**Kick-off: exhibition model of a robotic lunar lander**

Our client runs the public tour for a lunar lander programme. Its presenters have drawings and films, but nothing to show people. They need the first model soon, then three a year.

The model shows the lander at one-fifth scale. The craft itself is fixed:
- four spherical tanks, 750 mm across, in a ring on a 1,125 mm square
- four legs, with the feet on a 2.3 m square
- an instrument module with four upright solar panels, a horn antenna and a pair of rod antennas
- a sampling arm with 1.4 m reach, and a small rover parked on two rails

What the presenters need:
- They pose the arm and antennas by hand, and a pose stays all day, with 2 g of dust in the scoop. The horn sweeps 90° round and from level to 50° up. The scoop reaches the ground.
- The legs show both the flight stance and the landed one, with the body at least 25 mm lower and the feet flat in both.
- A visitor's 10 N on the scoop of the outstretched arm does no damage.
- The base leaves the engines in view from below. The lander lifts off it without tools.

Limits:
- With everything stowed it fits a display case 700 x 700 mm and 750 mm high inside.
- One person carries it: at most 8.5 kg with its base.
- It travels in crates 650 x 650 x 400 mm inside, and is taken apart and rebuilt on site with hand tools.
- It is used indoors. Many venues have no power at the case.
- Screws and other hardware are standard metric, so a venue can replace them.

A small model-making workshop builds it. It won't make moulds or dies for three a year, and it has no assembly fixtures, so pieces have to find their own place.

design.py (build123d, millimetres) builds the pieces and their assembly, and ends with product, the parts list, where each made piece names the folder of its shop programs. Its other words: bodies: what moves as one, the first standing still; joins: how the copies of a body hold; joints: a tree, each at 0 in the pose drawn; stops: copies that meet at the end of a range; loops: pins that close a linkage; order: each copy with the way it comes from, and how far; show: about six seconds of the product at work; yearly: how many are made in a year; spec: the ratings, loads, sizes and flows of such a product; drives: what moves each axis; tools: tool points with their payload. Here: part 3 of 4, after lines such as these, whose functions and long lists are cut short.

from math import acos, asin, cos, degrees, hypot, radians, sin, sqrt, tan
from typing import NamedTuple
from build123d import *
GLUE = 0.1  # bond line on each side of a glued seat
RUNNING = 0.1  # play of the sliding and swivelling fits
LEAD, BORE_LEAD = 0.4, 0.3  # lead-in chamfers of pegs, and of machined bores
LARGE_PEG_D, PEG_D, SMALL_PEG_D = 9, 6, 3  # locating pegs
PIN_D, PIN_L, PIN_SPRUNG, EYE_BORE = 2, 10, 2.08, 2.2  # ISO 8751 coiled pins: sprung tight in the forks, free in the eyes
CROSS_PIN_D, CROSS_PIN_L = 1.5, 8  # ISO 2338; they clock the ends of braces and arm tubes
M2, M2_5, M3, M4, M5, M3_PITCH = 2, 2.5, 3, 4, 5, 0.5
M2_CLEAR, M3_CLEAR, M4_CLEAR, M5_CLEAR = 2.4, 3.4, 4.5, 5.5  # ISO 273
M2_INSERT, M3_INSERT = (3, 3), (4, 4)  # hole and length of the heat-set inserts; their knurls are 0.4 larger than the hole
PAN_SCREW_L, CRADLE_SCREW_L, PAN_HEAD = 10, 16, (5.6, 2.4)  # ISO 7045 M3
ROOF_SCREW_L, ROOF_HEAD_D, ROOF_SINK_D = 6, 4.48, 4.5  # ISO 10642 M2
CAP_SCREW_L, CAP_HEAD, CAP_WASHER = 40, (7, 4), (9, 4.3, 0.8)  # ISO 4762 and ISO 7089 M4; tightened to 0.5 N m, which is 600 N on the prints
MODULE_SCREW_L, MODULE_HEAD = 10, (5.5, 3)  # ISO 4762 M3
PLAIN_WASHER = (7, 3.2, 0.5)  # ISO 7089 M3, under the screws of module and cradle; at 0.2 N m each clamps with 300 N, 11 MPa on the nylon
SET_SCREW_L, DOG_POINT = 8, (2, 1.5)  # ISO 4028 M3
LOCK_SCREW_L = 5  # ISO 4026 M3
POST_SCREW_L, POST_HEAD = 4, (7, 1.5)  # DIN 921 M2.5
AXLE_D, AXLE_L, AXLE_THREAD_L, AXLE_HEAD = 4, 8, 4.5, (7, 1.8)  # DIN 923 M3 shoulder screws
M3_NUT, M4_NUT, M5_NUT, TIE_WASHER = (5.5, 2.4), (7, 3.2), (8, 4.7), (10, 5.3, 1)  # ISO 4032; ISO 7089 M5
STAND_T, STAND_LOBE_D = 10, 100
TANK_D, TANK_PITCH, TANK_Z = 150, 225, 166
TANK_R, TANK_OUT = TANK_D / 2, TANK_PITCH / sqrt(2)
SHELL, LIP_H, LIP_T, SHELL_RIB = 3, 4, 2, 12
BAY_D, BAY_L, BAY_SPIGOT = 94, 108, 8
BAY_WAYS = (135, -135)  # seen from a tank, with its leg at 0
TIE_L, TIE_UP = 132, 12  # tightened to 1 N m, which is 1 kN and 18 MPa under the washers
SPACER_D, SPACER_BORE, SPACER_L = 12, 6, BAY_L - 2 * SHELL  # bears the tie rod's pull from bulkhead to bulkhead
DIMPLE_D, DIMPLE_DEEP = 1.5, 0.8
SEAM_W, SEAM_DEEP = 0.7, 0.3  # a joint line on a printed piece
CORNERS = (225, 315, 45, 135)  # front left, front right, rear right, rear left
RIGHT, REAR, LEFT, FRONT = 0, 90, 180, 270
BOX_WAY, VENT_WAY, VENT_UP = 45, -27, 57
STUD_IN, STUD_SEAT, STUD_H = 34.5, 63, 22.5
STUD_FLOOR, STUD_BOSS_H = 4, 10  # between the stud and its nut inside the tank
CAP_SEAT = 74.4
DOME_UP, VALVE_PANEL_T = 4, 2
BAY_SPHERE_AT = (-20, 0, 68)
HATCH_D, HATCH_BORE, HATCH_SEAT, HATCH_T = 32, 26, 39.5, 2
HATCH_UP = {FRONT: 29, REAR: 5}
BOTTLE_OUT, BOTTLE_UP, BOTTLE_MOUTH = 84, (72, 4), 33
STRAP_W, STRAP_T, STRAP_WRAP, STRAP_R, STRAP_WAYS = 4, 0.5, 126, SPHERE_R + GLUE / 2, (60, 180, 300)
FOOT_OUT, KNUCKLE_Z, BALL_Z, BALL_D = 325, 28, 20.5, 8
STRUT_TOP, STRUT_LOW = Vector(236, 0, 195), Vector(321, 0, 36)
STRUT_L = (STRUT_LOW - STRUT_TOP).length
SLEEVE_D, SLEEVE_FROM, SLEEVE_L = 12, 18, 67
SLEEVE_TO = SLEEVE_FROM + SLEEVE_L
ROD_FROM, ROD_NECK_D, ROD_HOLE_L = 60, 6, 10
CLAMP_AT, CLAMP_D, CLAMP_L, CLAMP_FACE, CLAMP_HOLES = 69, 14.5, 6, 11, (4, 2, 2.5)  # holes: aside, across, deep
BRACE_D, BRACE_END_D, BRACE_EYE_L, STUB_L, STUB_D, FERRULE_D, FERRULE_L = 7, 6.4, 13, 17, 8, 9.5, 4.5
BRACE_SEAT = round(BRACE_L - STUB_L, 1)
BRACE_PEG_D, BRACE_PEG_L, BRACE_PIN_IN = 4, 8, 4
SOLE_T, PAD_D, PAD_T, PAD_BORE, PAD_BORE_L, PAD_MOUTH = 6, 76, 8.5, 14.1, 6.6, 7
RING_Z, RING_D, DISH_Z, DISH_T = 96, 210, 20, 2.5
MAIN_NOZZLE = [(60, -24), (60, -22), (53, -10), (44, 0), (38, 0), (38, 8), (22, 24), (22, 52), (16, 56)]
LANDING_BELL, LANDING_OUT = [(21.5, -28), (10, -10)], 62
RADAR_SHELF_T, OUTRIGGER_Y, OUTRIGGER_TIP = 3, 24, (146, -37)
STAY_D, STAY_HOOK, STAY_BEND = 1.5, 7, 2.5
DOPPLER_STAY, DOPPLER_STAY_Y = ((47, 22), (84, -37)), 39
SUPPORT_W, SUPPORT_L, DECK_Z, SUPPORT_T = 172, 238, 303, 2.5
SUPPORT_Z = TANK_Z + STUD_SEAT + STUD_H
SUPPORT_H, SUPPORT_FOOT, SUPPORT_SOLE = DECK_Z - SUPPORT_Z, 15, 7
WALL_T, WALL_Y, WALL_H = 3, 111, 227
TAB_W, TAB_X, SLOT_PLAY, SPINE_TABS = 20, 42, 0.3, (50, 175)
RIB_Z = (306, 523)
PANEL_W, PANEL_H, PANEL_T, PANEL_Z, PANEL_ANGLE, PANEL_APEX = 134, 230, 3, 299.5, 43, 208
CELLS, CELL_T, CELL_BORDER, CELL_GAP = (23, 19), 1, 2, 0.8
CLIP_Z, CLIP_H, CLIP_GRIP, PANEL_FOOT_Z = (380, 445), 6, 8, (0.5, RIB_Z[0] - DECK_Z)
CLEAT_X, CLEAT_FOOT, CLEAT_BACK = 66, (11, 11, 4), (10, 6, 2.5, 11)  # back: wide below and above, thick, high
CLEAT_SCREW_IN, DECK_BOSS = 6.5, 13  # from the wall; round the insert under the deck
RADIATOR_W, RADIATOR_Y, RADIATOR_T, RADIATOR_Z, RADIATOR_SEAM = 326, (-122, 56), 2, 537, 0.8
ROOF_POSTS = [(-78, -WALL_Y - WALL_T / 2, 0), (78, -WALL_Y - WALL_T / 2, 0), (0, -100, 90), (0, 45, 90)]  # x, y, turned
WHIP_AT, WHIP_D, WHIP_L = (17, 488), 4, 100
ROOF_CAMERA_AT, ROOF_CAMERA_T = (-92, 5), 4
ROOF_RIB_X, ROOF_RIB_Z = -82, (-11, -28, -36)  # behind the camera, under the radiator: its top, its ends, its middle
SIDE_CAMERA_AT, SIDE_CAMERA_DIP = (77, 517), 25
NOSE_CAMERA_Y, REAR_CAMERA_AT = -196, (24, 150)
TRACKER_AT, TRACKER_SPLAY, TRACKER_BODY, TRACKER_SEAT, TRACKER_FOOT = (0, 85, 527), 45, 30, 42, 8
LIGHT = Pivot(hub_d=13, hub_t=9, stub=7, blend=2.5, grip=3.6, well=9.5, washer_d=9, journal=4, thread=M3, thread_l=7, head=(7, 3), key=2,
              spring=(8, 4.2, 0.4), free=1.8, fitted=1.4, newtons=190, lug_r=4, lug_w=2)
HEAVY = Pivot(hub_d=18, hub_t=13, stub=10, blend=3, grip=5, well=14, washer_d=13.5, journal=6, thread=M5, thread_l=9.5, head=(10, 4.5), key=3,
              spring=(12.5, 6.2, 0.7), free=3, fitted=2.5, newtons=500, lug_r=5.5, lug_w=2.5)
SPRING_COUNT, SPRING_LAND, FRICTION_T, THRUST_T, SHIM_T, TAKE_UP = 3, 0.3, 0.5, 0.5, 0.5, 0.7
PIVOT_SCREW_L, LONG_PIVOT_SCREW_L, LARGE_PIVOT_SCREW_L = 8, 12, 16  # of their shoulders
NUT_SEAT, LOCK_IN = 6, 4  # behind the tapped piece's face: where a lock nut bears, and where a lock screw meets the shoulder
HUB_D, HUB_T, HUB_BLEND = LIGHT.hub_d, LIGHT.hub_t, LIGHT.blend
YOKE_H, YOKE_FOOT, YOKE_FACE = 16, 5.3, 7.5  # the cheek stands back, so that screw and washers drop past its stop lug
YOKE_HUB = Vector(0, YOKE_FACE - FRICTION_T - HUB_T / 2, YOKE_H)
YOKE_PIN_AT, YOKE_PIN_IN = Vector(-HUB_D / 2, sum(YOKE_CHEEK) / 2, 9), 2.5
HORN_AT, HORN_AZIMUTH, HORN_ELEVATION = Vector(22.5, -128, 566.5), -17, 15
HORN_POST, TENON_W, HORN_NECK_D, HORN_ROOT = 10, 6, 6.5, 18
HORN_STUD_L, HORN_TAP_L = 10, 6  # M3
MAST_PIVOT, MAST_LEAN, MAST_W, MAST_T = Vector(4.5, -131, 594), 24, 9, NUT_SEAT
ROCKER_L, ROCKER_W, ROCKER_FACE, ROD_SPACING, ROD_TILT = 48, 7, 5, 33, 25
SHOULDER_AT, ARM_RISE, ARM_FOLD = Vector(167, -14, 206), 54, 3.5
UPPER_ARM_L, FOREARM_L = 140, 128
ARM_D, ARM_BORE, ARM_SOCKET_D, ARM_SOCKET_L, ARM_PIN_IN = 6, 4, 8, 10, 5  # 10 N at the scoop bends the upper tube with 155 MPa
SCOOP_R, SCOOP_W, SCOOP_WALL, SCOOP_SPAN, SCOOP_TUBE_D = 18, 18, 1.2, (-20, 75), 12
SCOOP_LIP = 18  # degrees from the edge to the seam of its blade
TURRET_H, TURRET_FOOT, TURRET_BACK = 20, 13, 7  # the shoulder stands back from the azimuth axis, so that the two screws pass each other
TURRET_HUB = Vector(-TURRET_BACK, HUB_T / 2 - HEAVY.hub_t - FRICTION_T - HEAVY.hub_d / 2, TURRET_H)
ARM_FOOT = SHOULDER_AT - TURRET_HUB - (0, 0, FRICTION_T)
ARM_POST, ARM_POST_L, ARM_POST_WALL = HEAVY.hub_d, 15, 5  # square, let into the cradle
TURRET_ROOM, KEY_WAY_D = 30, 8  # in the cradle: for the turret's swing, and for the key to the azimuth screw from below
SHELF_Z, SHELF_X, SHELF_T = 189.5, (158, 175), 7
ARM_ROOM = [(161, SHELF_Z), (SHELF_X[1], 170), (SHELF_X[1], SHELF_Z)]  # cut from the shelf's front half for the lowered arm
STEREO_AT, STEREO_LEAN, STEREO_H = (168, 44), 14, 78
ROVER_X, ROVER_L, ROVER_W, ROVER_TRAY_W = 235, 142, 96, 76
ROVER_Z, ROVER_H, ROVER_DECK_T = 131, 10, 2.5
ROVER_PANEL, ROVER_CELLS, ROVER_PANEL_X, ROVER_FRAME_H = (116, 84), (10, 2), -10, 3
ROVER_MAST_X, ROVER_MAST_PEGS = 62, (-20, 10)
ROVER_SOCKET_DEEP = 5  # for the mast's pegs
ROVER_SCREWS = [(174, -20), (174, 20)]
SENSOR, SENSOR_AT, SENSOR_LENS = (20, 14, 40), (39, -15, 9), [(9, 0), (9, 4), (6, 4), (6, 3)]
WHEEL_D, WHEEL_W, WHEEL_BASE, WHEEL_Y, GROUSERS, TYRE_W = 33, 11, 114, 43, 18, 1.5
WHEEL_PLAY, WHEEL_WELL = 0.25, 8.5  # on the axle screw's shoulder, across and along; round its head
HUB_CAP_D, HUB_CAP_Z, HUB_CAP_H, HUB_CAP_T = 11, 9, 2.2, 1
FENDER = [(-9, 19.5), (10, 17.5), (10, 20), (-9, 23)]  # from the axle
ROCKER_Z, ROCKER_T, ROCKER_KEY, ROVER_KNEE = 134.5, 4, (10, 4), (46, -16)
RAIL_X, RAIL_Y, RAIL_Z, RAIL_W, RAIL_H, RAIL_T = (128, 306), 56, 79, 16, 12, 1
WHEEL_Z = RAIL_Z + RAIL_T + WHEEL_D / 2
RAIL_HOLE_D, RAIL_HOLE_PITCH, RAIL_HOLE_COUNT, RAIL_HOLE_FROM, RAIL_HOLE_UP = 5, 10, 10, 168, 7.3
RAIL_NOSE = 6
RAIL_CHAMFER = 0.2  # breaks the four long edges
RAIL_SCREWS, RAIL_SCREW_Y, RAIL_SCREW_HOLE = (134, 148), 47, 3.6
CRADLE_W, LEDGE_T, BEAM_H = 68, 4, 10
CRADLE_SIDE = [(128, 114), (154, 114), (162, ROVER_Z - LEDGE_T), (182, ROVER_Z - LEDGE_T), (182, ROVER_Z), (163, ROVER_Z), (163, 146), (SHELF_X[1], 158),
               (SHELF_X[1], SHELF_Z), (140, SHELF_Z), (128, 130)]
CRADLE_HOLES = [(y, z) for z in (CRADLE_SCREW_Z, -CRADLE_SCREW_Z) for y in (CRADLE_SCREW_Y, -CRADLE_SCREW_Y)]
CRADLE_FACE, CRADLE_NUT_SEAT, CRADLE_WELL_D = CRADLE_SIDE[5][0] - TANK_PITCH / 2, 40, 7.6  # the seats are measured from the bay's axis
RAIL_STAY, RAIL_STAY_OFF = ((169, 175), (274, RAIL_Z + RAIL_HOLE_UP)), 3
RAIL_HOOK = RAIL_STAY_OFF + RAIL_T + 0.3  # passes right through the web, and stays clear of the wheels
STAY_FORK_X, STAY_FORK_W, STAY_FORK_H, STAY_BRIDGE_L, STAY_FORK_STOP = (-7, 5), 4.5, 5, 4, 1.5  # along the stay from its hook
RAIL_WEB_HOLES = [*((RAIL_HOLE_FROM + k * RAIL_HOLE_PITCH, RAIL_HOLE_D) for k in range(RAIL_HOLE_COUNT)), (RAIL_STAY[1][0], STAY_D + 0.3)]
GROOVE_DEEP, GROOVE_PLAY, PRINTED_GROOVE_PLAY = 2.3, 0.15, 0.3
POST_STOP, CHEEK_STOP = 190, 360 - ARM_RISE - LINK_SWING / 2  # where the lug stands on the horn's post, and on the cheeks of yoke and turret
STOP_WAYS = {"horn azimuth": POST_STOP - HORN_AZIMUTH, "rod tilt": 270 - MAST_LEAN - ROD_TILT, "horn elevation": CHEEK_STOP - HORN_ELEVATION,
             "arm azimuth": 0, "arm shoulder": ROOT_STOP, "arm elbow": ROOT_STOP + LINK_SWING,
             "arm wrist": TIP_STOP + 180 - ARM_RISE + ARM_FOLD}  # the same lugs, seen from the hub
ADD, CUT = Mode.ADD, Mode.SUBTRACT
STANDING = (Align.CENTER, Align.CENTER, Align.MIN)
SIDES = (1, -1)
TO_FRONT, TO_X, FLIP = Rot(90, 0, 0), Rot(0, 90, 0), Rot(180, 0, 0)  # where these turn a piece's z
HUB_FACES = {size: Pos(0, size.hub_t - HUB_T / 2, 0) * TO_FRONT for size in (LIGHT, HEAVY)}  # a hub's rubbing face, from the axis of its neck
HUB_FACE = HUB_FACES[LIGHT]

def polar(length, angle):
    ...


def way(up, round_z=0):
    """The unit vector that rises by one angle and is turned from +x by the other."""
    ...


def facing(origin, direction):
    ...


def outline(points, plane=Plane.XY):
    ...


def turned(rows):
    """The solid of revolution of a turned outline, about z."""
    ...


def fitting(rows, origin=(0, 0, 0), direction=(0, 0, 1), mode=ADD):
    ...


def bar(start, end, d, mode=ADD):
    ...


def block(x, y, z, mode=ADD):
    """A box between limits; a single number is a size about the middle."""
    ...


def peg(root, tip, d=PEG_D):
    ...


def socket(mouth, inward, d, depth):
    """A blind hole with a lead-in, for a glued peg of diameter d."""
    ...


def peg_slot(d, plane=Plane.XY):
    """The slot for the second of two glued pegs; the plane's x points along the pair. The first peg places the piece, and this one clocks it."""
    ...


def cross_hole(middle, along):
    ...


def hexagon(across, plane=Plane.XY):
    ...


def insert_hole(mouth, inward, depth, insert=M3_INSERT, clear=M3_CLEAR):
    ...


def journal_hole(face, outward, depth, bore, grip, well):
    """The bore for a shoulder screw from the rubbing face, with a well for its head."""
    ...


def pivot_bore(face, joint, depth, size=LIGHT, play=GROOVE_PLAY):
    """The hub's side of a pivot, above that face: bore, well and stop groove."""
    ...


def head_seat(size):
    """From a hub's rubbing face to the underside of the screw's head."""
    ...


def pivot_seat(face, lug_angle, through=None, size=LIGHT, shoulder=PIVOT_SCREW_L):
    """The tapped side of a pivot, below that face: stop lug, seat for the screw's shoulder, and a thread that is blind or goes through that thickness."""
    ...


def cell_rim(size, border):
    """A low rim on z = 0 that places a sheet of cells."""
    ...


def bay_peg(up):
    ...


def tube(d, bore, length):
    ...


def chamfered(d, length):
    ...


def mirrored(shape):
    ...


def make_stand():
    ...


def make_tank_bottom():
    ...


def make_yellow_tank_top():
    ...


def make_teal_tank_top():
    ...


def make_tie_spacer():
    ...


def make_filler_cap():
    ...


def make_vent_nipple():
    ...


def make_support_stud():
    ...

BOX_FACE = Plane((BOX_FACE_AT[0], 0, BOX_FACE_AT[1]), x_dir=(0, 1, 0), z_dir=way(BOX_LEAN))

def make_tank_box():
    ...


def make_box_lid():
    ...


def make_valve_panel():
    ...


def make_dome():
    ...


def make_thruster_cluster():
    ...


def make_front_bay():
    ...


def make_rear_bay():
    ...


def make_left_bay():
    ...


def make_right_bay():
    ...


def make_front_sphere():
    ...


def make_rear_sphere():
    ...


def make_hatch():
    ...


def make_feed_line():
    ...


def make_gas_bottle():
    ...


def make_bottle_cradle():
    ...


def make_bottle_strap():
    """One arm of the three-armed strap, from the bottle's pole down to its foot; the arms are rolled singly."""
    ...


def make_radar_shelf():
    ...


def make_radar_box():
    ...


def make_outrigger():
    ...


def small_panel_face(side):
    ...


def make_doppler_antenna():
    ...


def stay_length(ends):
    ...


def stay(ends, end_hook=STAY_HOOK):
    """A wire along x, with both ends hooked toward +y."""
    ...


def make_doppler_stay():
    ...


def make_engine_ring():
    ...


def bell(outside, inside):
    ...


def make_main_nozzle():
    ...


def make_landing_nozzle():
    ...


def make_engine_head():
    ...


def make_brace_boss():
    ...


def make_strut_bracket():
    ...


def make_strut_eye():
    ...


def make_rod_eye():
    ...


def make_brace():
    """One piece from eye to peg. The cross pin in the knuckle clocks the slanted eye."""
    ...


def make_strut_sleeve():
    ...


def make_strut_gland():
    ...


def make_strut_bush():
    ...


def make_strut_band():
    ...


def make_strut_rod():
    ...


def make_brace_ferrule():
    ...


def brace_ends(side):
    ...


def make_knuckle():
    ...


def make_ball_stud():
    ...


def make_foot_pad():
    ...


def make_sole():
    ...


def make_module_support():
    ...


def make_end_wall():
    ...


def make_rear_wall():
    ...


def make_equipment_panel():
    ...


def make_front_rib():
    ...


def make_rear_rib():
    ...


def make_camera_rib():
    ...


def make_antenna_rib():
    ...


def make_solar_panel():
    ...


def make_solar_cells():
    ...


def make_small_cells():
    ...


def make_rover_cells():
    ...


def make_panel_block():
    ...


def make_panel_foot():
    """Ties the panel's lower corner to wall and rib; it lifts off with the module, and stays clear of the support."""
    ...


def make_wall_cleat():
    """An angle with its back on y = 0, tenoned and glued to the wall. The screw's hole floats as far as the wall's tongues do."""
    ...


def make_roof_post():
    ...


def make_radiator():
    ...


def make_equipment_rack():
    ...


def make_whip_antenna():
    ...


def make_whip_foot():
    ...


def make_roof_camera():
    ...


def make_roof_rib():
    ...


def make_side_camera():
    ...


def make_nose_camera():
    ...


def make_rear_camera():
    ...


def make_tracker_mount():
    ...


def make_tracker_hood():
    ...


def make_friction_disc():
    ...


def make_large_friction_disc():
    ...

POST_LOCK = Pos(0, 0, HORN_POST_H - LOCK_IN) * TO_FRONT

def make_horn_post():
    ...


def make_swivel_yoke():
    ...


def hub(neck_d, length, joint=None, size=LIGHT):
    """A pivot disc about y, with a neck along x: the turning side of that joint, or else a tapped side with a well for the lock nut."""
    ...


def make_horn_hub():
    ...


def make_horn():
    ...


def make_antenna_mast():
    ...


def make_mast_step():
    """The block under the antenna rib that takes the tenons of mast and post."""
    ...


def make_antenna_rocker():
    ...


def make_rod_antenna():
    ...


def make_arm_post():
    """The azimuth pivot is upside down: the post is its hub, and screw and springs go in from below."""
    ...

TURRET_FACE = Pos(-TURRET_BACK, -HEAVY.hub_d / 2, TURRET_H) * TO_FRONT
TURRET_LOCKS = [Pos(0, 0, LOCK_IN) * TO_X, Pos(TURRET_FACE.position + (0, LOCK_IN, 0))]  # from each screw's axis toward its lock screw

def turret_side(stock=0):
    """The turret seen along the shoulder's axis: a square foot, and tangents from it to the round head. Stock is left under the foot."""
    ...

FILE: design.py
def make_arm_turret():
    """The tapped side of both base pivots. Each screw's shoulder reaches 7 into it, so no bending comes to a thread."""
    with BuildPart() as turret:
        extrude(turret_side(), HEAVY.hub_d / 2, both=True)
        pivot_seat(FLIP, STOP_WAYS["arm azimuth"], size=HEAVY, shoulder=LARGE_PIVOT_SCREW_L)
        pivot_seat(TURRET_FACE, CHEEK_STOP, HEAVY.hub_d, HEAVY, LARGE_PIVOT_SCREW_L)
        with Locations(*TURRET_LOCKS):
            Cylinder(M3 / 2, HEAVY.hub_d, align=STANDING, mode=CUT)
    return turret.part


def arm_end(joint=None, size=LIGHT):
    floor, mouth, bore = size.stub, size.stub + ARM_SOCKET_L, ARM_D + GLUE
    with BuildPart() as end:
        add(hub(ARM_SOCKET_D, mouth, joint, size))
        fitting([(bore, floor), (bore, mouth - BORE_LEAD), (bore + 2 * BORE_LEAD, mouth)], direction=(1, 0, 0), mode=CUT)
        cross_hole((floor + ARM_PIN_IN, 0, 0), (0, 1, 0))
    return end.part


def make_shoulder_hub():
    return arm_end("arm shoulder", HEAVY)


def make_arm_root_end():
    return arm_end("arm elbow")


def make_arm_tip_end():
    return arm_end()


UPPER_TUBE_L, FOREARM_TUBE_L = UPPER_ARM_L - HEAVY.stub - LIGHT.stub, FOREARM_L - 2 * LIGHT.stub


def tube_pins(length):
    return ARM_PIN_IN, length - ARM_PIN_IN


def arm_tube(length):
    """Its two pin holes keep the pivots at its ends parallel."""
    with BuildPart() as link:
        add(tube(ARM_D, ARM_BORE, length))
        for z in tube_pins(length):
            cross_hole((0, 0, z), (0, 1, 0))
    return link.part


def make_upper_arm():
    return arm_tube(UPPER_TUBE_L)


def make_forearm():
    return arm_tube(FOREARM_TUBE_L)


def make_scoop():
    def sector(radius, start, end, y):
        with BuildSketch(Plane.XZ.offset(-y)) as sketch:
            Circle(radius)
            Polygon((0, 0), *(polar(2 * radius, a) for a in (start, (start + end) / 2, end)), align=None, mode=Mode.INTERSECT)
        return sketch.sketch

    (lip, back), face = SCOOP_SPAN, HUB_T / 2
    with BuildPart() as scoop:
        extrude(sector(SCOOP_R, lip, back, face - LEAD), SCOOP_W, dir=(0, -1, 0))
        extrude(sector(SCOOP_R - SCOOP_WALL, lip - 5, back - 15, face - LEAD - SCOOP_WALL), SCOOP_W - 2 * SCOOP_WALL, dir=(0, -1, 0), mode=CUT)
        with Locations(*(Pos(0, face - LEAD - y, 0) * Rot(0, -lip - SCOOP_LIP, 0) for y in (0, SCOOP_W))):
            block((0, 2 * SCOOP_R), 2 * SEAM_DEEP, SEAM_W, CUT)
        bar((0, face, 0), (0, face - LEAD - SCOOP_W, 0), SCOOP_TUBE_D)
        bar((0, face, 0), (0, face - LIGHT.grip, 0), HUB_D)
        pivot_bore(HUB_FACE, "arm wrist", SCOOP_W + LEAD, play=PRINTED_GROOVE_PLAY)
    return scoop.part


def make_stereo_camera():
    with BuildPart() as camera:
        with Locations(Rot(0, -STEREO_LEAN, 0)):
            bar((0, 0, 2), (0, 0, STEREO_H - 10), 9)
            block(13, 16, (STEREO_H - 42, STEREO_H - 18))
            block(14, 26, (STEREO_H - 15, STEREO_H))
            bar((-12, 0, STEREO_H - 24), (0, 0, STEREO_H - 24), 8)
            for side in SIDES:
                fitting([(8, 0), (8, 10), (5, 10), (5, 8)], (0, side * 7, STEREO_H - 7.5), (1, 0, 0))
        block(12, 12, (0, 4))
        peg((0, 0, 0), (0, 0, -5))
    return camera.part


# Rover and rails

RIGHT_BAY_AT = Vector(TANK_PITCH / 2, 0, TANK_Z)


def make_rover_cradle():
    floor, beam = RAIL_Z + RAIL_T, (CRADLE_SIDE[0][0], CRADLE_SIDE[1][0])
    x, z = RAIL_STAY[0]
    with BuildPart() as frame:
        extrude(outline(CRADLE_SIDE, Plane.XZ), CRADLE_W / 2, both=True)
        block(beam, 2 * (RAIL_Y - 3 * RAIL_T), (floor, floor + BEAM_H))
        with GridLocations(0, CRADLE_W - 5, 1, 2):
            block(beam, 5, (floor, CRADLE_SIDE[0][1]))
        block(SHELF_X, (-CRADLE_W / 2, STEREO_AT[1] + 7), (SHELF_Z - SHELF_T, SHELF_Z))
        extrude(outline(ARM_ROOM, Plane.XZ), CRADLE_W / 2, dir=(0, -1, 0), mode=CUT)
        bar((x, -RAIL_Y, z), (x, RAIL_Y, z), 7)
        for side in SIDES:
            socket((x, side * RAIL_Y, z), (0, -side, 0), STAY_D, STAY_HOOK)
            for at in RAIL_SCREWS:
                insert_hole((at, side * RAIL_SCREW_Y, floor), (0, 0, 1), BEAM_H)
        for at in ROVER_SCREWS:
            bar((*at, ROVER_Z), (*at, ROVER_Z - LEDGE_T), M3_CLEAR, CUT)
        with Locations(ARM_FOOT):
            block(ARM_POST + 2 * ARM_POST_WALL, ARM_POST + 2 * ARM_POST_WALL, (-ARM_POST_L - ARM_POST_WALL, -FRICTION_T))
            bar((0, 0, -FRICTION_T), (0, 0, TURRET_H), TURRET_ROOM, CUT)
            block(ARM_POST + SLOT_PLAY, ARM_POST + SLOT_PLAY, (-ARM_POST_L, 0), CUT)
            bar((0, 0, 0), (0, 0, ROVER_Z - LEDGE_T - ARM_FOOT.Z), KEY_WAY_D, CUT)
        socket((*STEREO_AT, SHELF_Z), (0, 0, -1), PEG_D, SHELF_T)
    with BuildPart() as cradle:
        with Locations(-RIGHT_BAY_AT):
            add(frame.part)
        for at in CRADLE_HOLES:
            fitting([(M3_CLEAR, 0), (M3_CLEAR, CRADLE_FACE), (CRADLE_WELL_D, CRADLE_FACE), (CRADLE_WELL_D, BAY_D)], (0, *at), (1, 0, 0), CUT)
        bar((0, -BAY_L, 0), (0, BAY_L, 0), BAY_D, CUT)
        bay_peg(0)
    return cradle.part


def make_rear_rail():
    length = RAIL_X[1] - RAIL_X[0]
    with BuildPart() as rail:
        with BuildSketch(Plane.YZ) as section:
            Polygon((-RAIL_W, 0), (0, 0), (0, RAIL_H), (-RAIL_T, RAIL_H), (-RAIL_T, RAIL_T), (-RAIL_W, RAIL_T), align=None)
            fillet(section.vertices().sort_by_distance((-RAIL_T, RAIL_T, 0))[0], RAIL_T)
            fillet(section.vertices().sort_by_distance((0, 0, 0))[0], 2 * RAIL_T)
            chamfer(section.vertices().sort_by_distance((0, 0, 0))[-4:], RAIL_CHAMFER)
        extrude(amount=length)
        extrude(outline([(length, RAIL_H), (length - RAIL_NOSE, RAIL_H), (length, RAIL_H - RAIL_NOSE)], Plane.XZ), RAIL_T, both=True, mode=CUT)
        for x, d in RAIL_WEB_HOLES:
            with Locations(Pos(x - RAIL_X[0], 0, RAIL_HOLE_UP) * TO_FRONT):
                Hole(d / 2)
        with Locations(*((x - RAIL_X[0], RAIL_SCREW_Y - RAIL_Y) for x in RAIL_SCREWS)):
            Hole(RAIL_SCREW_HOLE / 2)
    return rail.part


def make_front_rail():
    return mirrored(make_rear_rail())


def make_rail_stay():
    return stay(RAIL_STAY, RAIL_HOOK)


def make_stay_fork():
    """Bonded on the rail's web astride the stay, round its hook: the hook takes the stay's pull, and the bridge keeps it in its hole."""
    (start, end), slot = STAY_FORK_X, STAY_D + 2 * GLUE
    with BuildPart() as fork:
        block(STAY_FORK_X, STAY_FORK_W, (0, STAY_FORK_H))
        fillet(fork.edges().filter_by(Axis.X).group_by(Axis.Z)[-1], 1)
        block(STAY_FORK_X, slot, (0, RAIL_STAY_OFF), CUT)
        bar((start, 0, RAIL_STAY_OFF), (end, 0, RAIL_STAY_OFF), slot, CUT)
        block((start + STAY_BRIDGE_L, end), slot, (0, STAY_FORK_H), CUT)
        block((slot / 2, slot / 2 + STAY_FORK_STOP), slot, (0, STAY_FORK_STOP))  # places it against the hook
    return fork.part


def make_rover_body():
    pivot = ROCKER_Z - ROVER_Z
    with BuildPart() as body:
        block(ROVER_L - 4, ROVER_TRAY_W, (0, ROVER_H))
        block(ROVER_L, ROVER_W, (ROVER_H - ROVER_DECK_T, ROVER_H))
        with Locations((ROVER_PANEL_X, 0, ROVER_H)):
            block(ROVER_PANEL[0] + 4, ROVER_PANEL[1] + 4, (0, ROVER_FRAME_H))
            with Locations((0, 0, ROVER_FRAME_H)):
                cell_rim(ROVER_PANEL, 2)
        block((22 - ROVER_L / 2, ROVER_L / 2 - 16), ROVER_TRAY_W - 16, (0, ROVER_H - ROVER_DECK_T), CUT)
        with Locations(SENSOR_AT):
            block(SENSOR[0] + 2 * GLUE, SENSOR[1] + 2 * GLUE, (-SENSOR[2], 0), CUT)
        for x, y in ROVER_SCREWS:
            insert_hole((x - ROVER_X, y, 0), (0, 0, 1), 8)
        for side in SIDES:
            block(ROCKER_KEY[0] + 2 * GLUE, (side * ROVER_TRAY_W / 2, side * (ROVER_TRAY_W / 2 - 5)), (-1, pivot + ROCKER_KEY[1] / 2 + GLUE), CUT)
        first, second = ((ROVER_MAST_X, y, ROVER_H) for y in ROVER_MAST_PEGS)
        socket(first, (0, 0, -1), SMALL_PEG_D, ROVER_SOCKET_DEEP)
        extrude(peg_slot(SMALL_PEG_D, Plane(second, x_dir=(0, 1, 0), z_dir=(0, 0, -1))), ROVER_SOCKET_DEEP, mode=CUT)
        chamfer(body.edges(Select.LAST).group_by(Axis.Z)[-1], BORE_LEAD)
    return body.part


def make_rover_rocker():
    (x, z), axle = ROVER_KNEE, (WHEEL_BASE / 2, WHEEL_Z - ROCKER_Z)
    half = [(7, 3), (x + 3, z + 3), (axle[0] + 4, z), (axle[0] + 4, axle[1]), (axle[0] - 4, axle[1]), (axle[0] - 4, z - 4), (x, z - 3), (6, -3)]
    face = WHEEL_Y - ROVER_TRAY_W / 2
    with BuildPart() as rocker:
        extrude(outline(half + [(-u, v) for u, v in half[::-1]], Plane.XZ), ROCKER_T, dir=(0, 1, 0))
        block(ROCKER_KEY[0], (-4.5, 0), ROCKER_KEY[1])
        for side in SIDES:
            extrude(outline([(side * (axle[0] + u), axle[1] + v) for u, v in FENDER], Plane.XZ), face + WHEEL_W - 2, dir=(0, 1, 0))
        with Locations(*((side * axle[0], 0, axle[1]) for side in SIDES)):  # dummy wheel motors
            fitting([(8, -14), (8, -10), (12, -10), (12, face)], direction=(0, 1, 0))
            insert_hole((0, face, 0), (0, -1, 0), 6)
    return rocker.part

def make_rover_wheel():
    rim, recess, outer = WHEEL_D - 1.2, WHEEL_W - 2.5, WHEEL_W - TYRE_W
    with BuildPart() as wheel:
        fitting([(WHEEL_D, 0), (WHEEL_D, TYRE_W), (rim, TYRE_W), (rim, outer), (WHEEL_D, outer), (WHEEL_D, WHEEL_W - LEAD), (WHEEL_D - 2 * LEAD, WHEEL_W),
                 (rim - 3.5, WHEEL_W), (rim - 3.5, recess), (18, recess), (17, WHEEL_W - 1)])
        with PolarLocations(rim / 2, GROUSERS):
            block(1, 1, (TYRE_W, outer))
        for start, radius in ((0, 1.5), (60, 0.9)):
            with PolarLocations(11.5, 3, start):
                Hole(radius)
        with PolarLocations(7, 8):  # bolt heads round the hub
            bar((0, 0, recess), (0, 0, WHEEL_W - LEAD), DIMPLE_D)
        journal_hole((0, 0, 0), (0, 0, 1), WHEEL_W, AXLE_D + WHEEL_PLAY, AXLE_L - WHEEL_PLAY, WHEEL_WELL)
        bar((0, 0, HUB_CAP_Z), (0, 0, WHEEL_W), HUB_CAP_D + 2 * GLUE, CUT)
    return wheel.part


def make_hub_cap():
    return bell(chamfered(HUB_CAP_D, HUB_CAP_H), [(WHEEL_WELL, 0), (WHEEL_WELL, HUB_CAP_H - HUB_CAP_T)])


def make_rover_sensor():
    long, wide, high = SENSOR
    with BuildPart() as sensor:
        block(long, wide, (-high, 0))
        chamfer(sensor.edges().filter_by(Axis.Y).group_by(Axis.Z)[0], 4)
        chamfer(sensor.edges().group_by(Axis.Z)[-1], LEAD)
        fitting(SENSOR_LENS, (0, -wide / 2, 5.5 - high), (0, -1, 0))
    return sensor.part


def make_rover_mast():
    camera_y, box_y = ROVER_MAST_PEGS
    with BuildPart() as mast:
        block(12, (-46, 22), (0, 2))
        bar((0, camera_y, 0), (0, camera_y, 22), 6)
        fitting([(11, -8), (11, 6), (8, 6), (8, 8)], (0, camera_y, 26), (0, -1, 0))
        extrude(outline([(-6, 2), (2, 2), (4, 25), (-3, 25)], Plane.XZ.offset(-box_y)), 4, both=True)
        block(22, (box_y - 8, box_y + 8), (24, 35))
        extrude(outline([(-3, 2), (6, 2), (14, 20), (7, 23)], Plane.XZ.offset(42)), 3, both=True)  # spectrometer
        for y in ROVER_MAST_PEGS:
            peg((0, y, 0), (0, y, -4), SMALL_PEG_D)
    return mast.part


# Standard parts

def shank(d, length):
    return [(0.75 * d, -length), (d, 0.12 * d - length)]


def hex_socket(top, across, deep):
    extrude(hexagon(across, Plane.XY.offset(top)), -deep, mode=CUT)


def pan_screw(length):
    d, high = PAN_HEAD
    with BuildPart() as screw:
        fitting([*shank(M3, length), (M3, 0), (d, 0), (d, 1.1), (3.2, high)])
        with PolarLocations(0, 2, angular_range=180):
            block(3, 0.7, (0.9, high), CUT)
    return screw.part


def make_pan_screw():
    return pan_screw(PAN_SCREW_L)


def make_cradle_screw():
    return pan_screw(CRADLE_SCREW_L)


def make_roof_screw():
    with BuildPart() as screw:
        fitting([*shank(M2, ROOF_SCREW_L), (M2, (M2 - ROOF_HEAD_D) / 2), (ROOF_HEAD_D, 0)])
        hex_socket(0, 1.3, 0.9)
    return screw.part


def socket_screw(d, length, head, key):
    with BuildPart() as screw:
        fitting([*shank(d, length), (d, 0), (head[0], 0), head])
        hex_socket(head[1], key, d / 2)
    return screw.part


def make_cap_screw():
    return socket_screw(M4, CAP_SCREW_L, CAP_HEAD, 3)


def make_module_screw():
    return socket_screw(M3, MODULE_SCREW_L, MODULE_HEAD, 2.5)


def make_set_screw():
    d, long = DOG_POINT
    with BuildPart() as screw:
        fitting([(d, -SET_SCREW_L), (d, long - SET_SCREW_L), (M3, long + M3_PITCH - SET_SCREW_L), (M3, 0)])
        hex_socket(0, 1.5, 2)
    return screw.part


def make_lock_screw():
    with BuildPart() as screw:
        fitting([*shank(M3, LOCK_SCREW_L), (M3, 0)])
        hex_socket(0, 1.5, 2)
    return screw.part


def slotted_screw(rows, head):
    d, high = head
    with BuildPart() as screw:
        fitting([*rows, (d, 0), (d, high - LEAD), (d - 2 * LEAD, high)])
        block(2 * d, 0.8, (high / 2, high), CUT)
    return screw.part


def make_post_screw():
    return slotted_screw([*shank(M2_5, POST_SCREW_L), (M2_5, 0)], POST_HEAD)


def make_axle_screw():
    return slotted_screw([*shank(M3, AXLE_L + AXLE_THREAD_L), (M3, -AXLE_L), (AXLE_D, -AXLE_L), (AXLE_D, 0)], AXLE_HEAD)


def shoulder_screw(size, length):
    d, high = size.head
    with BuildPart() as screw:
        fitting([*shank(size.thread, length + size.thread_l), (size.thread, -length), (size.journal, -length), (size.journal, 0),
                 (d, 0), (d, high - LEAD), (d - 2 * LEAD, high)])
        hex_socket(high, size.key, high / 2)
    return screw.part


def make_pivot_screw():
    return shoulder_screw(LIGHT, PIVOT_SCREW_L)


def make_long_pivot_screw():
    return shoulder_screw(LIGHT, LONG_PIVOT_SCREW_L)


def make_large_pivot_screw():
    return shoulder_screw(HEAVY, LARGE_PIVOT_SCREW_L)


def brass_insert(d, across, length):
    """Drawn at the size of its hole, without the knurl that is melted into the nylon."""
    with BuildPart() as insert:
        bar((0, 0, -length), (0, 0, 0), across)
        Hole(d / 2)
    return insert.part


def make_small_insert():
    return brass_insert(M2, *M2_INSERT)


def make_medium_insert():
    return brass_insert(M3, *M3_INSERT)


def make_cap_washer():
    return tube(*CAP_WASHER)


def make_plain_washer():
    return tube(*PLAIN_WASHER)


def pivot_washer(size, thickness):
    return tube(size.washer_d, size.journal + RUNNING, thickness)


def make_thrust_washer():
    return pivot_washer(LIGHT, THRUST_T)


def make_large_thrust_washer():
    return pivot_washer(HEAVY, THRUST_T)


def make_shim():
    return pivot_washer(LIGHT, SHIM_T)


def make_large_shim():
    return pivot_washer(HEAVY, SHIM_T)


def spring_stack(size):
    """Disc springs in series at their fitted height, the lowest on its rim; drawn as one solid."""
    (outside, bore, thick), high = size.spring, size.fitted / SPRING_COUNT
    rim, eye = outside / 2, bore / 2
    section = [(rim - SPRING_LAND, 0), (rim, 0), (rim, thick), (eye + SPRING_LAND, high), (eye, high), (eye, high - thick)]
    upturned = [(r, high - z) for r, z in section[::-1]]
    with BuildPart() as stack:
        for k in range(SPRING_COUNT):
            revolve(outline([(r, k * high + z) for r, z in (upturned if k % 2 else section)], Plane.XZ), Axis.Z)
    return stack.part


def make_spring_stack():
    return spring_stack(LIGHT)


def make_large_spring_stack():
    return spring_stack(HEAVY)


def make_tie_washer():
    return tube(*TIE_WASHER)


def nut(d, across, high):
    with BuildPart() as piece:
        extrude(hexagon(across), high)
        Hole(d / 2)
    return piece.part


def make_tie_nut():
    return nut(M5, *M5_NUT)


def make_stud_nut():
    return nut(M4, *M4_NUT)


def make_cradle_nut():
    return nut(M3, *M3_NUT)


def make_lock_nut():
    return nut(M3, *M3_NUT)


def make_tie_rod():
    return turned([(M5, -TIE_L), (M5, 0)])


def make_hinge_pin():
    return turned([(1.8, 0), (PIN_SPRUNG, 0.7), (PIN_SPRUNG, PIN_L - 0.7), (1.8, PIN_L)])  # 2.2 across when free; drawn solid


def make_cross_pin():
    return turned([(1.2, 0), (CROSS_PIN_D, 0.15), (CROSS_PIN_D, CROSS_PIN_L - 0.15), (1.2, CROSS_PIN_L)])


def make_horn_stud():
    return turned([(M3, -HORN_STUD_L), (M3, 0)])


# Places

def along_wire(ends, y, side):
    """The place of a stay between two points in x and z, with its hooks toward the middle."""
    start, end = (Vector(x, side * y, z) for x, z in ends)
    return Plane(start, x_dir=end - start, z_dir=(end - start).cross(Vector(0, -side, 0))).location


def brace_place(side):
    root, low = brace_ends(side)
    return Plane(root, x_dir=Vector(0, -side, 0).cross(low - root), z_dir=low - root).location


def up_by(z):
    return Pos(0, 0, z)


BOTH_ENDS = [Rot(0, 0, 0), Rot(0, 0, 180)]
LEGS = [Rot(0, 0, angle) for angle in CORNERS]
TANKS = [leg * Pos(TANK_OUT, 0, TANK_Z) for leg in LEGS]
HANDS = (1, -1, 1, -1)  # yellow, teal, yellow, teal
BAYS = {angle: Rot(0, 0, angle) * Pos(RIGHT_BAY_AT) for angle in (FRONT, RIGHT, REAR, LEFT)}
TIES = [place * up_by(TIE_UP) * TO_FRONT for place in BAYS.values()]
TIE_ENDS = [tie * end * up_by(BAY_L / 2 + SHELL) for tie in TIES for end in (Rot(), FLIP)]
VENTS = [tank * facing(way(VENT_UP, hand * VENT_WAY) * CAP_SEAT, way(VENT_UP, hand * VENT_WAY)) for tank, hand in zip(TANKS, HANDS)]
STUDS = [tank * Pos(*polar(STUD_IN, hand * BAY_WAYS[0]), STUD_SEAT) for tank, hand in zip(TANKS, HANDS)]
BOXES = [tank * Rot(0, 0, hand * BOX_WAY) for tank, hand in zip(TANKS, HANDS)]
LIDS = [box * BOX_FACE.location for box in BOXES]
HATCHES = [BAYS[side] * Plane(way(up) * HATCH_SEAT + BAY_SPHERE_AT, x_dir=(0, 1, 0), z_dir=way(up)).location for side, up in HATCH_UP.items()]
CRADLES = [BAYS[LEFT] * Rot(0, 90 - up, 0) * end for up, end in zip(BOTTLE_UP, BOTH_ENDS)]
STRAPS = [cradle * up_by(BOTTLE_OUT) * Rot(0, 0, turn) for cradle in CRADLES for turn in STRAP_WAYS]
SMALL_PANELS = [BAYS[REAR] * small_panel_face(side) for side in SIDES]
STRUTS = [leg * Plane(STRUT_TOP, x_dir=(STRUT_LOW - STRUT_TOP).cross(Vector(0, 1, 0)), z_dir=STRUT_LOW - STRUT_TOP).location for leg in LEGS]
BRACES = [leg * brace_place(side) for leg in LEGS for side in SIDES]
FERRULES = [brace * up_by(end - FERRULE_L) for brace in BRACES for end in (BRACE_EYE_L, BRACE_SEAT)]
BALLS = [leg * Pos(FOOT_OUT, 0, BALL_Z) for leg in LEGS]
SOLES = [leg * Pos(FOOT_OUT, 0, STAND_T) for leg in LEGS]
PINS = [leg * Pos(at) * Rot(-90 * side, 0, 0) * up_by(-PIN_L / 2) for leg in LEGS
        for at, side in ((brace_ends(1)[0], 1), (brace_ends(-1)[0], -1), (STRUT_TOP, 1), (STRUT_LOW, 1))]
PANELS = [end * Pos(0, -PANEL_APEX, PANEL_Z + PANEL_H / 2) * Rot(0, 0, side * PANEL_ANGLE) * Pos(side * PANEL_W / 2, 0, 0) * TO_FRONT
          for end in BOTH_ENDS for side in SIDES]
EDGES = [end * turn * Pos(SUPPORT_W / 2, 0, 0) for end in BOTH_ENDS for turn in (FLIP, BOTH_ENDS[1])]
CLIPS = [up_by(z) * edge * Pos(0, WALL_Y, 0) for edge in EDGES for z in CLIP_Z]
PANEL_FEET = [up_by(DECK_Z + sum(PANEL_FOOT_Z) / 2) * edge * Pos(0, WALL_Y, 0) for edge in EDGES]
WALLS = [end * Pos(0, -WALL_Y, DECK_Z) * TO_FRONT for end in BOTH_ENDS]
CLEATS = [end * Pos(side * CLEAT_X, -WALL_Y, DECK_Z) for end in BOTH_ENDS for side in SIDES]
MODULE_SCREWS = [cleat * Pos(0, CLEAT_SCREW_IN, 0) for cleat in CLEATS]
POSTS = [Pos(x, y, RADIATOR_Z) * Rot(0, 0, turn) for x, y, turn in ROOF_POSTS]
HOODS = [Pos(TRACKER_AT) * Rot(0, side * TRACKER_SPLAY, 0) * up_by(TRACKER_SEAT) for side in SIDES]
HORN_FOOT = Pos(HORN_AT.X, HORN_AT.Y, RIB_Z[1] + WALL_T)
HORN_YOKE = Pos(HORN_AT) * up_by(-YOKE_H) * Rot(0, 0, HORN_AZIMUTH)
HORN_HUB = HORN_YOKE * Pos(YOKE_HUB) * Rot(0, -HORN_ELEVATION, 0)
ROD_ROCKER = Pos(MAST_PIVOT - (0, FRICTION_T, 0)) * Rot(0, -ROD_TILT, 0)
RODS = [ROD_ROCKER * Pos(ROCKER_FACE, -ROCKER_W / 2, side * ROD_SPACING / 2) * TO_X for side in SIDES]
ARM_TURRET = Pos(SHOULDER_AT - TURRET_HUB)
SHOULDER = Pos(SHOULDER_AT) * Rot(0, ARM_RISE - 180, 0)
ELBOW = SHOULDER * Pos(UPPER_ARM_L, -HUB_T - FRICTION_T, 0) * Rot(0, 180 - ARM_FOLD, 0)
WRIST = Pos((ELBOW * Pos(FOREARM_L, -HUB_T - FRICTION_T, 0)).position)
LINKS = [(SHOULDER, UPPER_ARM_L), (ELBOW, FOREARM_L)]
LINK_TIPS = [link * Pos(length, 0, 0) * Rot(0, 180, 0) for link, length in LINKS]
LINK_ENDS = [(SHOULDER, HEAVY), (LINK_TIPS[0], LIGHT), (ELBOW, LIGHT), (LINK_TIPS[1], LIGHT)]
CROSS_PINS = [*(brace * up_by(BRACE_SEAT + BRACE_PIN_IN) * TO_X for brace in BRACES),
              *(end * Pos(size.stub + ARM_PIN_IN, 0, 0) * TO_FRONT for end, size in LINK_ENDS),
              HORN_YOKE * Pos(YOKE_PIN_AT) * TO_X * up_by(YOKE_PIN_IN - CROSS_PIN_L / 2)]
RAIL_STAYS = [along_wire(RAIL_STAY, RAIL_Y + RAIL_STAY_OFF, side) for side in SIDES]
ROVER = Pos(ROVER_X, 0, ROVER_Z)
WHEELS = [Pos(ROVER_X, 0, WHEEL_Z) * end * Pos(side * WHEEL_BASE / 2, WHEEL_Y, 0) * Rot(-90, 0, 0) for end in BOTH_ENDS for side in SIDES]

# Friction pivots: the hub's rubbing face, the copy that is tapped for the screw, the hub
LIGHT_PIVOTS = {"rod tilt": (ROD_ROCKER * TO_FRONT, "Antenna mast-1", "Antenna rocker-1"),
                "horn elevation": (HORN_HUB * HUB_FACE, "Swivel yoke-1", "Horn hub-1"),
                "arm elbow": (ELBOW * HUB_FACE, "Arm tip end-1", "Arm root end-1"),
                "arm wrist": (WRIST * HUB_FACE, "Arm tip end-2", "Scoop-1"),
                "horn azimuth": (HORN_YOKE, "Horn post-1", "Swivel yoke-1")}
HEAVY_PIVOTS = {"arm azimuth": (Pos(ARM_FOOT) * FLIP, "Arm turret-1", "Arm post-1"),
                "arm shoulder": (SHOULDER * HUB_FACES[HEAVY], "Arm turret-1", "Shoulder hub-1")}
PIVOTS = LIGHT_PIVOTS | HEAVY_PIVOTS
LIGHT_FACES, HEAVY_FACES = ([face for face, _, _ in kind.values()] for kind in (LIGHT_PIVOTS, HEAVY_PIVOTS))
LOCK_NUTS = [face * up_by(-FRICTION_T - NUT_SEAT) * FLIP for face in LIGHT_FACES[:-1]]
POST_SCREW = HORN_FOOT * POST_LOCK * up_by(LIGHT.journal / 2 + POST_SCREW_L)
LOCK_SCREWS = [ARM_TURRET * place * up_by(HEAVY.journal / 2 + LOCK_SCREW_L) for place in TURRET_LOCKS]
# Fixed M3 screws, from below: face, grip, the copy that takes the screw
FIXINGS = [*((Pos(x, side * RAIL_SCREW_Y, RAIL_Z + RAIL_T) * FLIP, RAIL_T, "Rover cradle-1") for side in SIDES for x in RAIL_SCREWS),
           *((Pos(x, y, ROVER_Z) * FLIP, LEDGE_T, "Rover body-1") for x, y in ROVER_SCREWS)]
INSERTS = {"Medium insert": [*((place, f"Rover rocker-{k // 2 + 1}") for k, place in enumerate(WHEELS)), *((face, host) for face, _, host in FIXINGS),
                             *((screw, "Module support-1") for screw in MODULE_SCREWS)],
           "Small insert": [(post, f"Roof post-{k + 1}") for k, post in enumerate(POSTS)]}
CRADLE_SCREWS = [BAYS[RIGHT] * Pos(CRADLE_FACE, *at) * TO_X for at in CRADLE_HOLES]
PAN_SCREWS = [face * up_by(grip) for face, grip, _ in FIXINGS]


def copies(piece, places, then=Location()):
    return [place * then * piece for place in places]


def keyed(pivots):
    """The places of the friction discs, each turned to its stop lug."""
    return [face * Rot(0, 0, STOP_WAYS[joint]) * up_by(-FRICTION_T) for joint, (face, _, _) in pivots.items()]


if __name__ == "__main__":
    tank_bottom, plain_washer = make_tank_bottom(), make_plain_washer()
    assembly = Compound(children=[
        Location() * make_stand(),  # Stand-1
        *copies(tank_bottom, TANKS[0::2]),  # Yellow tank bottom
        *copies(tank_bottom, TANKS[1::2]),  # Teal tank bottom
        *copies(make_yellow_tank_top(), TANKS[0::2]),  # Yellow tank top
        *copies(make_teal_tank_top(), TANKS[1::2]),  # Teal tank top
        BAYS[FRONT] * make_front_bay(),  # Front bay-1
        BAYS[RIGHT] * make_right_bay(),  # Right bay-1
        BAYS[REAR] * make_rear_bay(),  # Rear bay-1
        BAYS[LEFT] * make_left_bay(),  # Left bay-1
        *copies(make_tie_rod(), TIES, up_by(TIE_L / 2)),  # Tie rod
        *copies(make_tie_spacer(), TIES, up_by(-SPACER_L / 2)),  # Tie spacer
        *copies(make_tie_washer(), TIE_ENDS),  # Tie washer
        *copies(make_tie_nut(), TIE_ENDS, up_by(TIE_WASHER[2])),  # Tie nut
        *copies(make_filler_cap(), TANKS, up_by(CAP_SEAT)),  # Filler cap
        *copies(make_vent_nipple(), VENTS),  # Vent nipple
        *copies(make_tank_box(), BOXES),  # Tank box
        *copies(make_box_lid(), LIDS[:3]),  # Box lid
        LIDS[3] * make_valve_panel(),  # Valve panel-1
        LIDS[3] * Pos(0, DOME_UP, VALVE_PANEL_T) * make_dome(),  # Dome-1
        *copies(make_thruster_cluster(), TANKS),  # Thruster cluster
        BAYS[FRONT] * make_front_sphere(),  # Front sphere-1
        BAYS[REAR] * make_rear_sphere(),  # Rear sphere-1
        *copies(make_hatch(), HATCHES),  # Hatch
        BAYS[FRONT] * make_feed_line(),  # Feed line-1
        *copies(make_bottle_cradle(), CRADLES),  # Bottle cradle
        *copies(make_gas_bottle(), CRADLES, up_by(BOTTLE_OUT)),  # Gas bottle
        *copies(make_bottle_strap(), STRAPS),  # Bottle strap
        BAYS[LEFT] * make_radar_shelf(),  # Radar shelf-1
        BAYS[LEFT] * make_radar_box(),  # Radar box-1
        BAYS[LEFT] * Pos(0, OUTRIGGER_Y, 0) * make_outrigger(),  # Outrigger-1
        BAYS[REAR] * make_doppler_antenna(),  # Doppler antenna-1
        *copies(make_small_cells(), SMALL_PANELS),  # Small cells
        *copies(make_doppler_stay(), [BAYS[REAR] * along_wire(DOPPLER_STAY, DOPPLER_STAY_Y, side) for side in SIDES]),  # Doppler stay
        up_by(RING_Z) * make_engine_ring(),  # Engine ring-1
        up_by(RING_Z + DISH_Z) * make_main_nozzle(),  # Main nozzle-1
        up_by(RING_Z + DISH_Z + MAIN_NOZZLE[-1][1]) * make_engine_head(),  # Engine head-1
        *copies(make_landing_nozzle(), BOTH_ENDS, Pos(LANDING_OUT, 0, RING_Z + DISH_Z)),  # Landing nozzle
        *copies(make_brace_boss(), [tank * end for tank in TANKS for end in BOTH_ENDS]),  # Brace boss
        *copies(make_strut_bracket(), TANKS),  # Strut bracket
        *copies(make_hinge_pin(), PINS),  # Hinge pin
        *copies(make_strut_eye(), STRUTS),  # Strut eye
        *copies(make_strut_sleeve(), STRUTS, up_by(SLEEVE_FROM)),  # Strut sleeve
        *copies(make_strut_band(), STRUTS, up_by(CLAMP_AT)),  # Strut band
        *copies(make_strut_gland(), STRUTS, up_by(SLEEVE_TO)),  # Strut gland
        *copies(make_strut_bush(), STRUTS, up_by(SLEEVE_TO)),  # Strut bush
        *copies(make_set_screw(), STRUTS, Pos(CLAMP_FACE, 0, CLAMP_AT) * TO_X),  # Set screw
        *copies(make_strut_rod(), STRUTS, up_by(ROD_FROM)),  # Strut rod
        *copies(make_rod_eye(), STRUTS, up_by(STRUT_L) * FLIP),  # Rod eye
        *copies(make_brace(), BRACES),  # Brace
        *copies(make_brace_ferrule(), FERRULES),  # Brace ferrule
        *copies(make_cross_pin(), CROSS_PINS, up_by(-CROSS_PIN_L / 2)),  # Cross pin
        *copies(make_knuckle(), BALLS),  # Knuckle
        *copies(make_ball_stud(), BALLS),  # Ball stud
        *copies(make_foot_pad(), SOLES, up_by(SOLE_T)),  # Foot pad
        *copies(make_sole(), SOLES),  # Sole
        *copies(make_stud_nut(), STUDS, up_by(-STUD_FLOOR) * FLIP),  # Stud nut
        *copies(make_support_stud(), STUDS),  # Support stud
        *copies(make_cap_washer(), STUDS, up_by(STUD_H + SUPPORT_SOLE)),  # Cap washer
        *copies(make_cap_screw(), STUDS, up_by(STUD_H + SUPPORT_SOLE + CAP_WASHER[2])),  # Cap screw
        up_by(SUPPORT_Z) * make_module_support(),  # Module support-1
        WALLS[0] * make_end_wall(),  # End wall-1
        WALLS[1] * make_rear_wall(),  # Rear wall-1
        Pos(-WALL_T / 2, 0, DECK_Z) * Plane.YZ.location * make_equipment_panel(),  # Equipment panel-1
        *copies(make_equipment_rack(), BOTH_ENDS, Pos(-WALL_T / 2, 0, DECK_Z)),  # Equipment rack
        Pos(WALL_T / 2, *WHIP_AT) * Rot(0, -90, 0) * make_whip_antenna(),  # Whip antenna-1
        Pos(-WALL_T / 2, *WHIP_AT) * Rot(0, -90, 0) * make_whip_foot(),  # Whip foot-1
        *copies(make_wall_cleat(), CLEATS),  # Wall cleat
        *copies(plain_washer, MODULE_SCREWS, up_by(CLEAT_FOOT[2])),  # Plain washer
        *copies(make_module_screw(), MODULE_SCREWS, up_by(CLEAT_FOOT[2] + PLAIN_WASHER[2])),  # Module screw
        up_by(RIB_Z[0]) * make_front_rib(),  # Front rib-1
        BOTH_ENDS[1] * up_by(RIB_Z[0]) * make_rear_rib(),  # Rear rib-1
        BOTH_ENDS[1] * up_by(RIB_Z[1]) * make_camera_rib(),  # Camera rib-1
        up_by(RIB_Z[1]) * make_antenna_rib(),  # Antenna rib-1
        up_by(RIB_Z[1]) * make_mast_step(),  # Mast step-1
        *copies(make_panel_block(), CLIPS),  # Panel block
        *copies(make_panel_foot(), PANEL_FEET),  # Panel foot
        *copies(make_solar_panel(), PANELS),  # Solar panel
        *copies(make_solar_cells(), PANELS, up_by(PANEL_T - CELL_T)),  # Solar cells
        *copies(make_roof_post(), POSTS),  # Roof post
        up_by(RADIATOR_Z) * make_radiator(),  # Radiator-1
        *copies(make_roof_screw(), POSTS, up_by(RADIATOR_T)),  # Roof screw
        Pos(0, ROOF_CAMERA_AT[1], RADIATOR_Z) * make_roof_camera(),  # Roof camera-1
        Pos(ROOF_RIB_X, 0, RADIATOR_Z) * Plane.YZ.location * make_roof_rib(),  # Roof rib-1
        Pos(SIDE_CAMERA_AT[0], -WALL_Y, SIDE_CAMERA_AT[1]) * make_side_camera(),  # Side camera-1
        Pos(0, NOSE_CAMERA_Y, RIB_Z[0]) * make_nose_camera(),  # Nose camera-1
        Pos(*REAR_CAMERA_AT, RIB_Z[1] + WALL_T) * make_rear_camera(),  # Rear camera-1
        Pos(TRACKER_AT) * make_tracker_mount(),  # Tracker mount-1
        *copies(make_tracker_hood(), HOODS),  # Tracker hood
        HORN_FOOT * make_horn_post(),  # Horn post-1
        HORN_YOKE * make_swivel_yoke(),  # Swivel yoke-1
        HORN_HUB * make_horn_hub(),  # Horn hub-1
        HORN_HUB * TO_X * up_by(HORN_ROOT + HORN_STUD_L / 2) * make_horn_stud(),  # Horn stud-1
        HORN_HUB * TO_X * make_horn(),  # Horn-1
        Pos(MAST_PIVOT) * TO_FRONT * up_by(-MAST_T) * Rot(0, 0, 270 - MAST_LEAN) * make_antenna_mast(),  # Antenna mast-1
        ROD_ROCKER * make_antenna_rocker(),  # Antenna rocker-1
        *copies(make_rod_antenna(), RODS),  # Rod antenna
        Pos(ARM_FOOT) * make_arm_post(),  # Arm post-1
        ARM_TURRET * make_arm_turret(),  # Arm turret-1
        SHOULDER * make_shoulder_hub(),  # Shoulder hub-1
        ELBOW * make_arm_root_end(),  # Arm root end-1
        *copies(make_arm_tip_end(), LINK_TIPS),  # Arm tip end
        SHOULDER * TO_X * up_by(HEAVY.stub) * make_upper_arm(),  # Upper arm-1
        ELBOW * TO_X * up_by(LIGHT.stub) * make_forearm(),  # Forearm-1
        WRIST * make_scoop(),  # Scoop-1
        Pos(*STEREO_AT, SHELF_Z) * make_stereo_camera(),  # Stereo camera-1
        BAYS[RIGHT] * make_rover_cradle(),  # Rover cradle-1
        Pos(RAIL_X[0], RAIL_Y, RAIL_Z) * make_rear_rail(),  # Rear rail-1
        Pos(RAIL_X[0], -RAIL_Y, RAIL_Z) * make_front_rail(),  # Front rail-1
        *copies(make_rail_stay(), RAIL_STAYS),  # Rail stay
        *copies(make_stay_fork(), RAIL_STAYS, Pos(stay_length(RAIL_STAY), RAIL_STAY_OFF, 0) * TO_FRONT),  # Stay fork
        ROVER * make_rover_body(),  # Rover body-1
        ROVER * Pos(ROVER_PANEL_X, 0, ROVER_H + ROVER_FRAME_H) * make_rover_cells(),  # Rover cells-1
        ROVER * Pos(ROVER_MAST_X, 0, ROVER_H) * make_rover_mast(),  # Rover mast-1
        *copies(make_rover_rocker(), [Pos(ROVER_X, 0, ROCKER_Z) * end * Pos(0, ROVER_TRAY_W / 2, 0) for end in BOTH_ENDS]),  # Rover rocker
        ROVER * Pos(SENSOR_AT) * make_rover_sensor(),  # Rover sensor-1
        *copies(make_rover_wheel(), WHEELS),  # Rover wheel
        *copies(make_axle_screw(), WHEELS, up_by(AXLE_L)),  # Axle screw
        *copies(make_hub_cap(), WHEELS, up_by(HUB_CAP_Z)),  # Hub cap
        *copies(make_small_insert(), [place for place, _ in INSERTS["Small insert"]]),  # Small insert
        *copies(make_medium_insert(), [place for place, _ in INSERTS["Medium insert"]]),  # Medium insert
        *copies(make_friction_disc(), keyed(LIGHT_PIVOTS)),  # Friction disc
        *copies(make_thrust_washer(), LIGHT_FACES, up_by(LIGHT.grip)),  # Thrust washer
        *copies(make_shim(), LIGHT_FACES, up_by(LIGHT.grip + THRUST_T)),  # Shim
        *copies(make_spring_stack(), LIGHT_FACES, up_by(head_seat(LIGHT) - LIGHT.fitted)),  # Spring stack
        *copies(make_pivot_screw(), LIGHT_FACES[:-1], up_by(head_seat(LIGHT))),  # Pivot screw
        *copies(make_lock_nut(), LOCK_NUTS),  # Lock nut
        HORN_YOKE * up_by(head_seat(LIGHT)) * make_long_pivot_screw(),  # Long pivot screw-1
        POST_SCREW * make_post_screw(),  # Post screw-1
        *copies(make_large_friction_disc(), keyed(HEAVY_PIVOTS)),  # Large friction disc
        *copies(make_large_thrust_washer(), HEAVY_FACES, up_by(HEAVY.grip)),  # Large thrust washer
        *copies(make_large_shim(), HEAVY_FACES, up_by(HEAVY.grip + THRUST_T)),  # Large shim
        *copies(make_large_spring_stack(), HEAVY_FACES, up_by(head_seat(HEAVY) - HEAVY.fitted)),  # Large spring stack
        *copies(make_large_pivot_screw(), HEAVY_FACES, up_by(head_seat(HEAVY))),  # Large pivot screw
        *copies(make_lock_screw(), LOCK_SCREWS),  # Lock screw
        *copies(make_pan_screw(), PAN_SCREWS),  # Pan screw
        *copies(plain_washer, CRADLE_SCREWS),  # Plain washer
        *copies(make_cradle_screw(), CRADLE_SCREWS, up_by(PLAIN_WASHER[2])),  # Cradle screw
        *copies(make_cradle_nut(), CRADLE_SCREWS, up_by(CRADLE_NUT_SEAT - CRADLE_FACE) * FLIP),  # Cradle nut
    ])


# The product

RESIN, NYLON, ALLOY, SHEET_ALLOY, BRASS = "resin", "PA12", "aluminium 6061-T6", "aluminium 5052-H32", "brass C360"
YELLOW, TEAL, GREY, PALE, DARK = "#e6cb3c paint", "#0f86a0 paint", "#9ba2a4 paint", "#c9cbca paint", "#55585a paint"
SILVER, BLACK, GOLD, SAND, BLUE, BARE = "#c6c7ca paint", "black paint", "#c9a455 paint", "#b3b0a2 paint", "#0c3cb4 plastic", "aluminium"
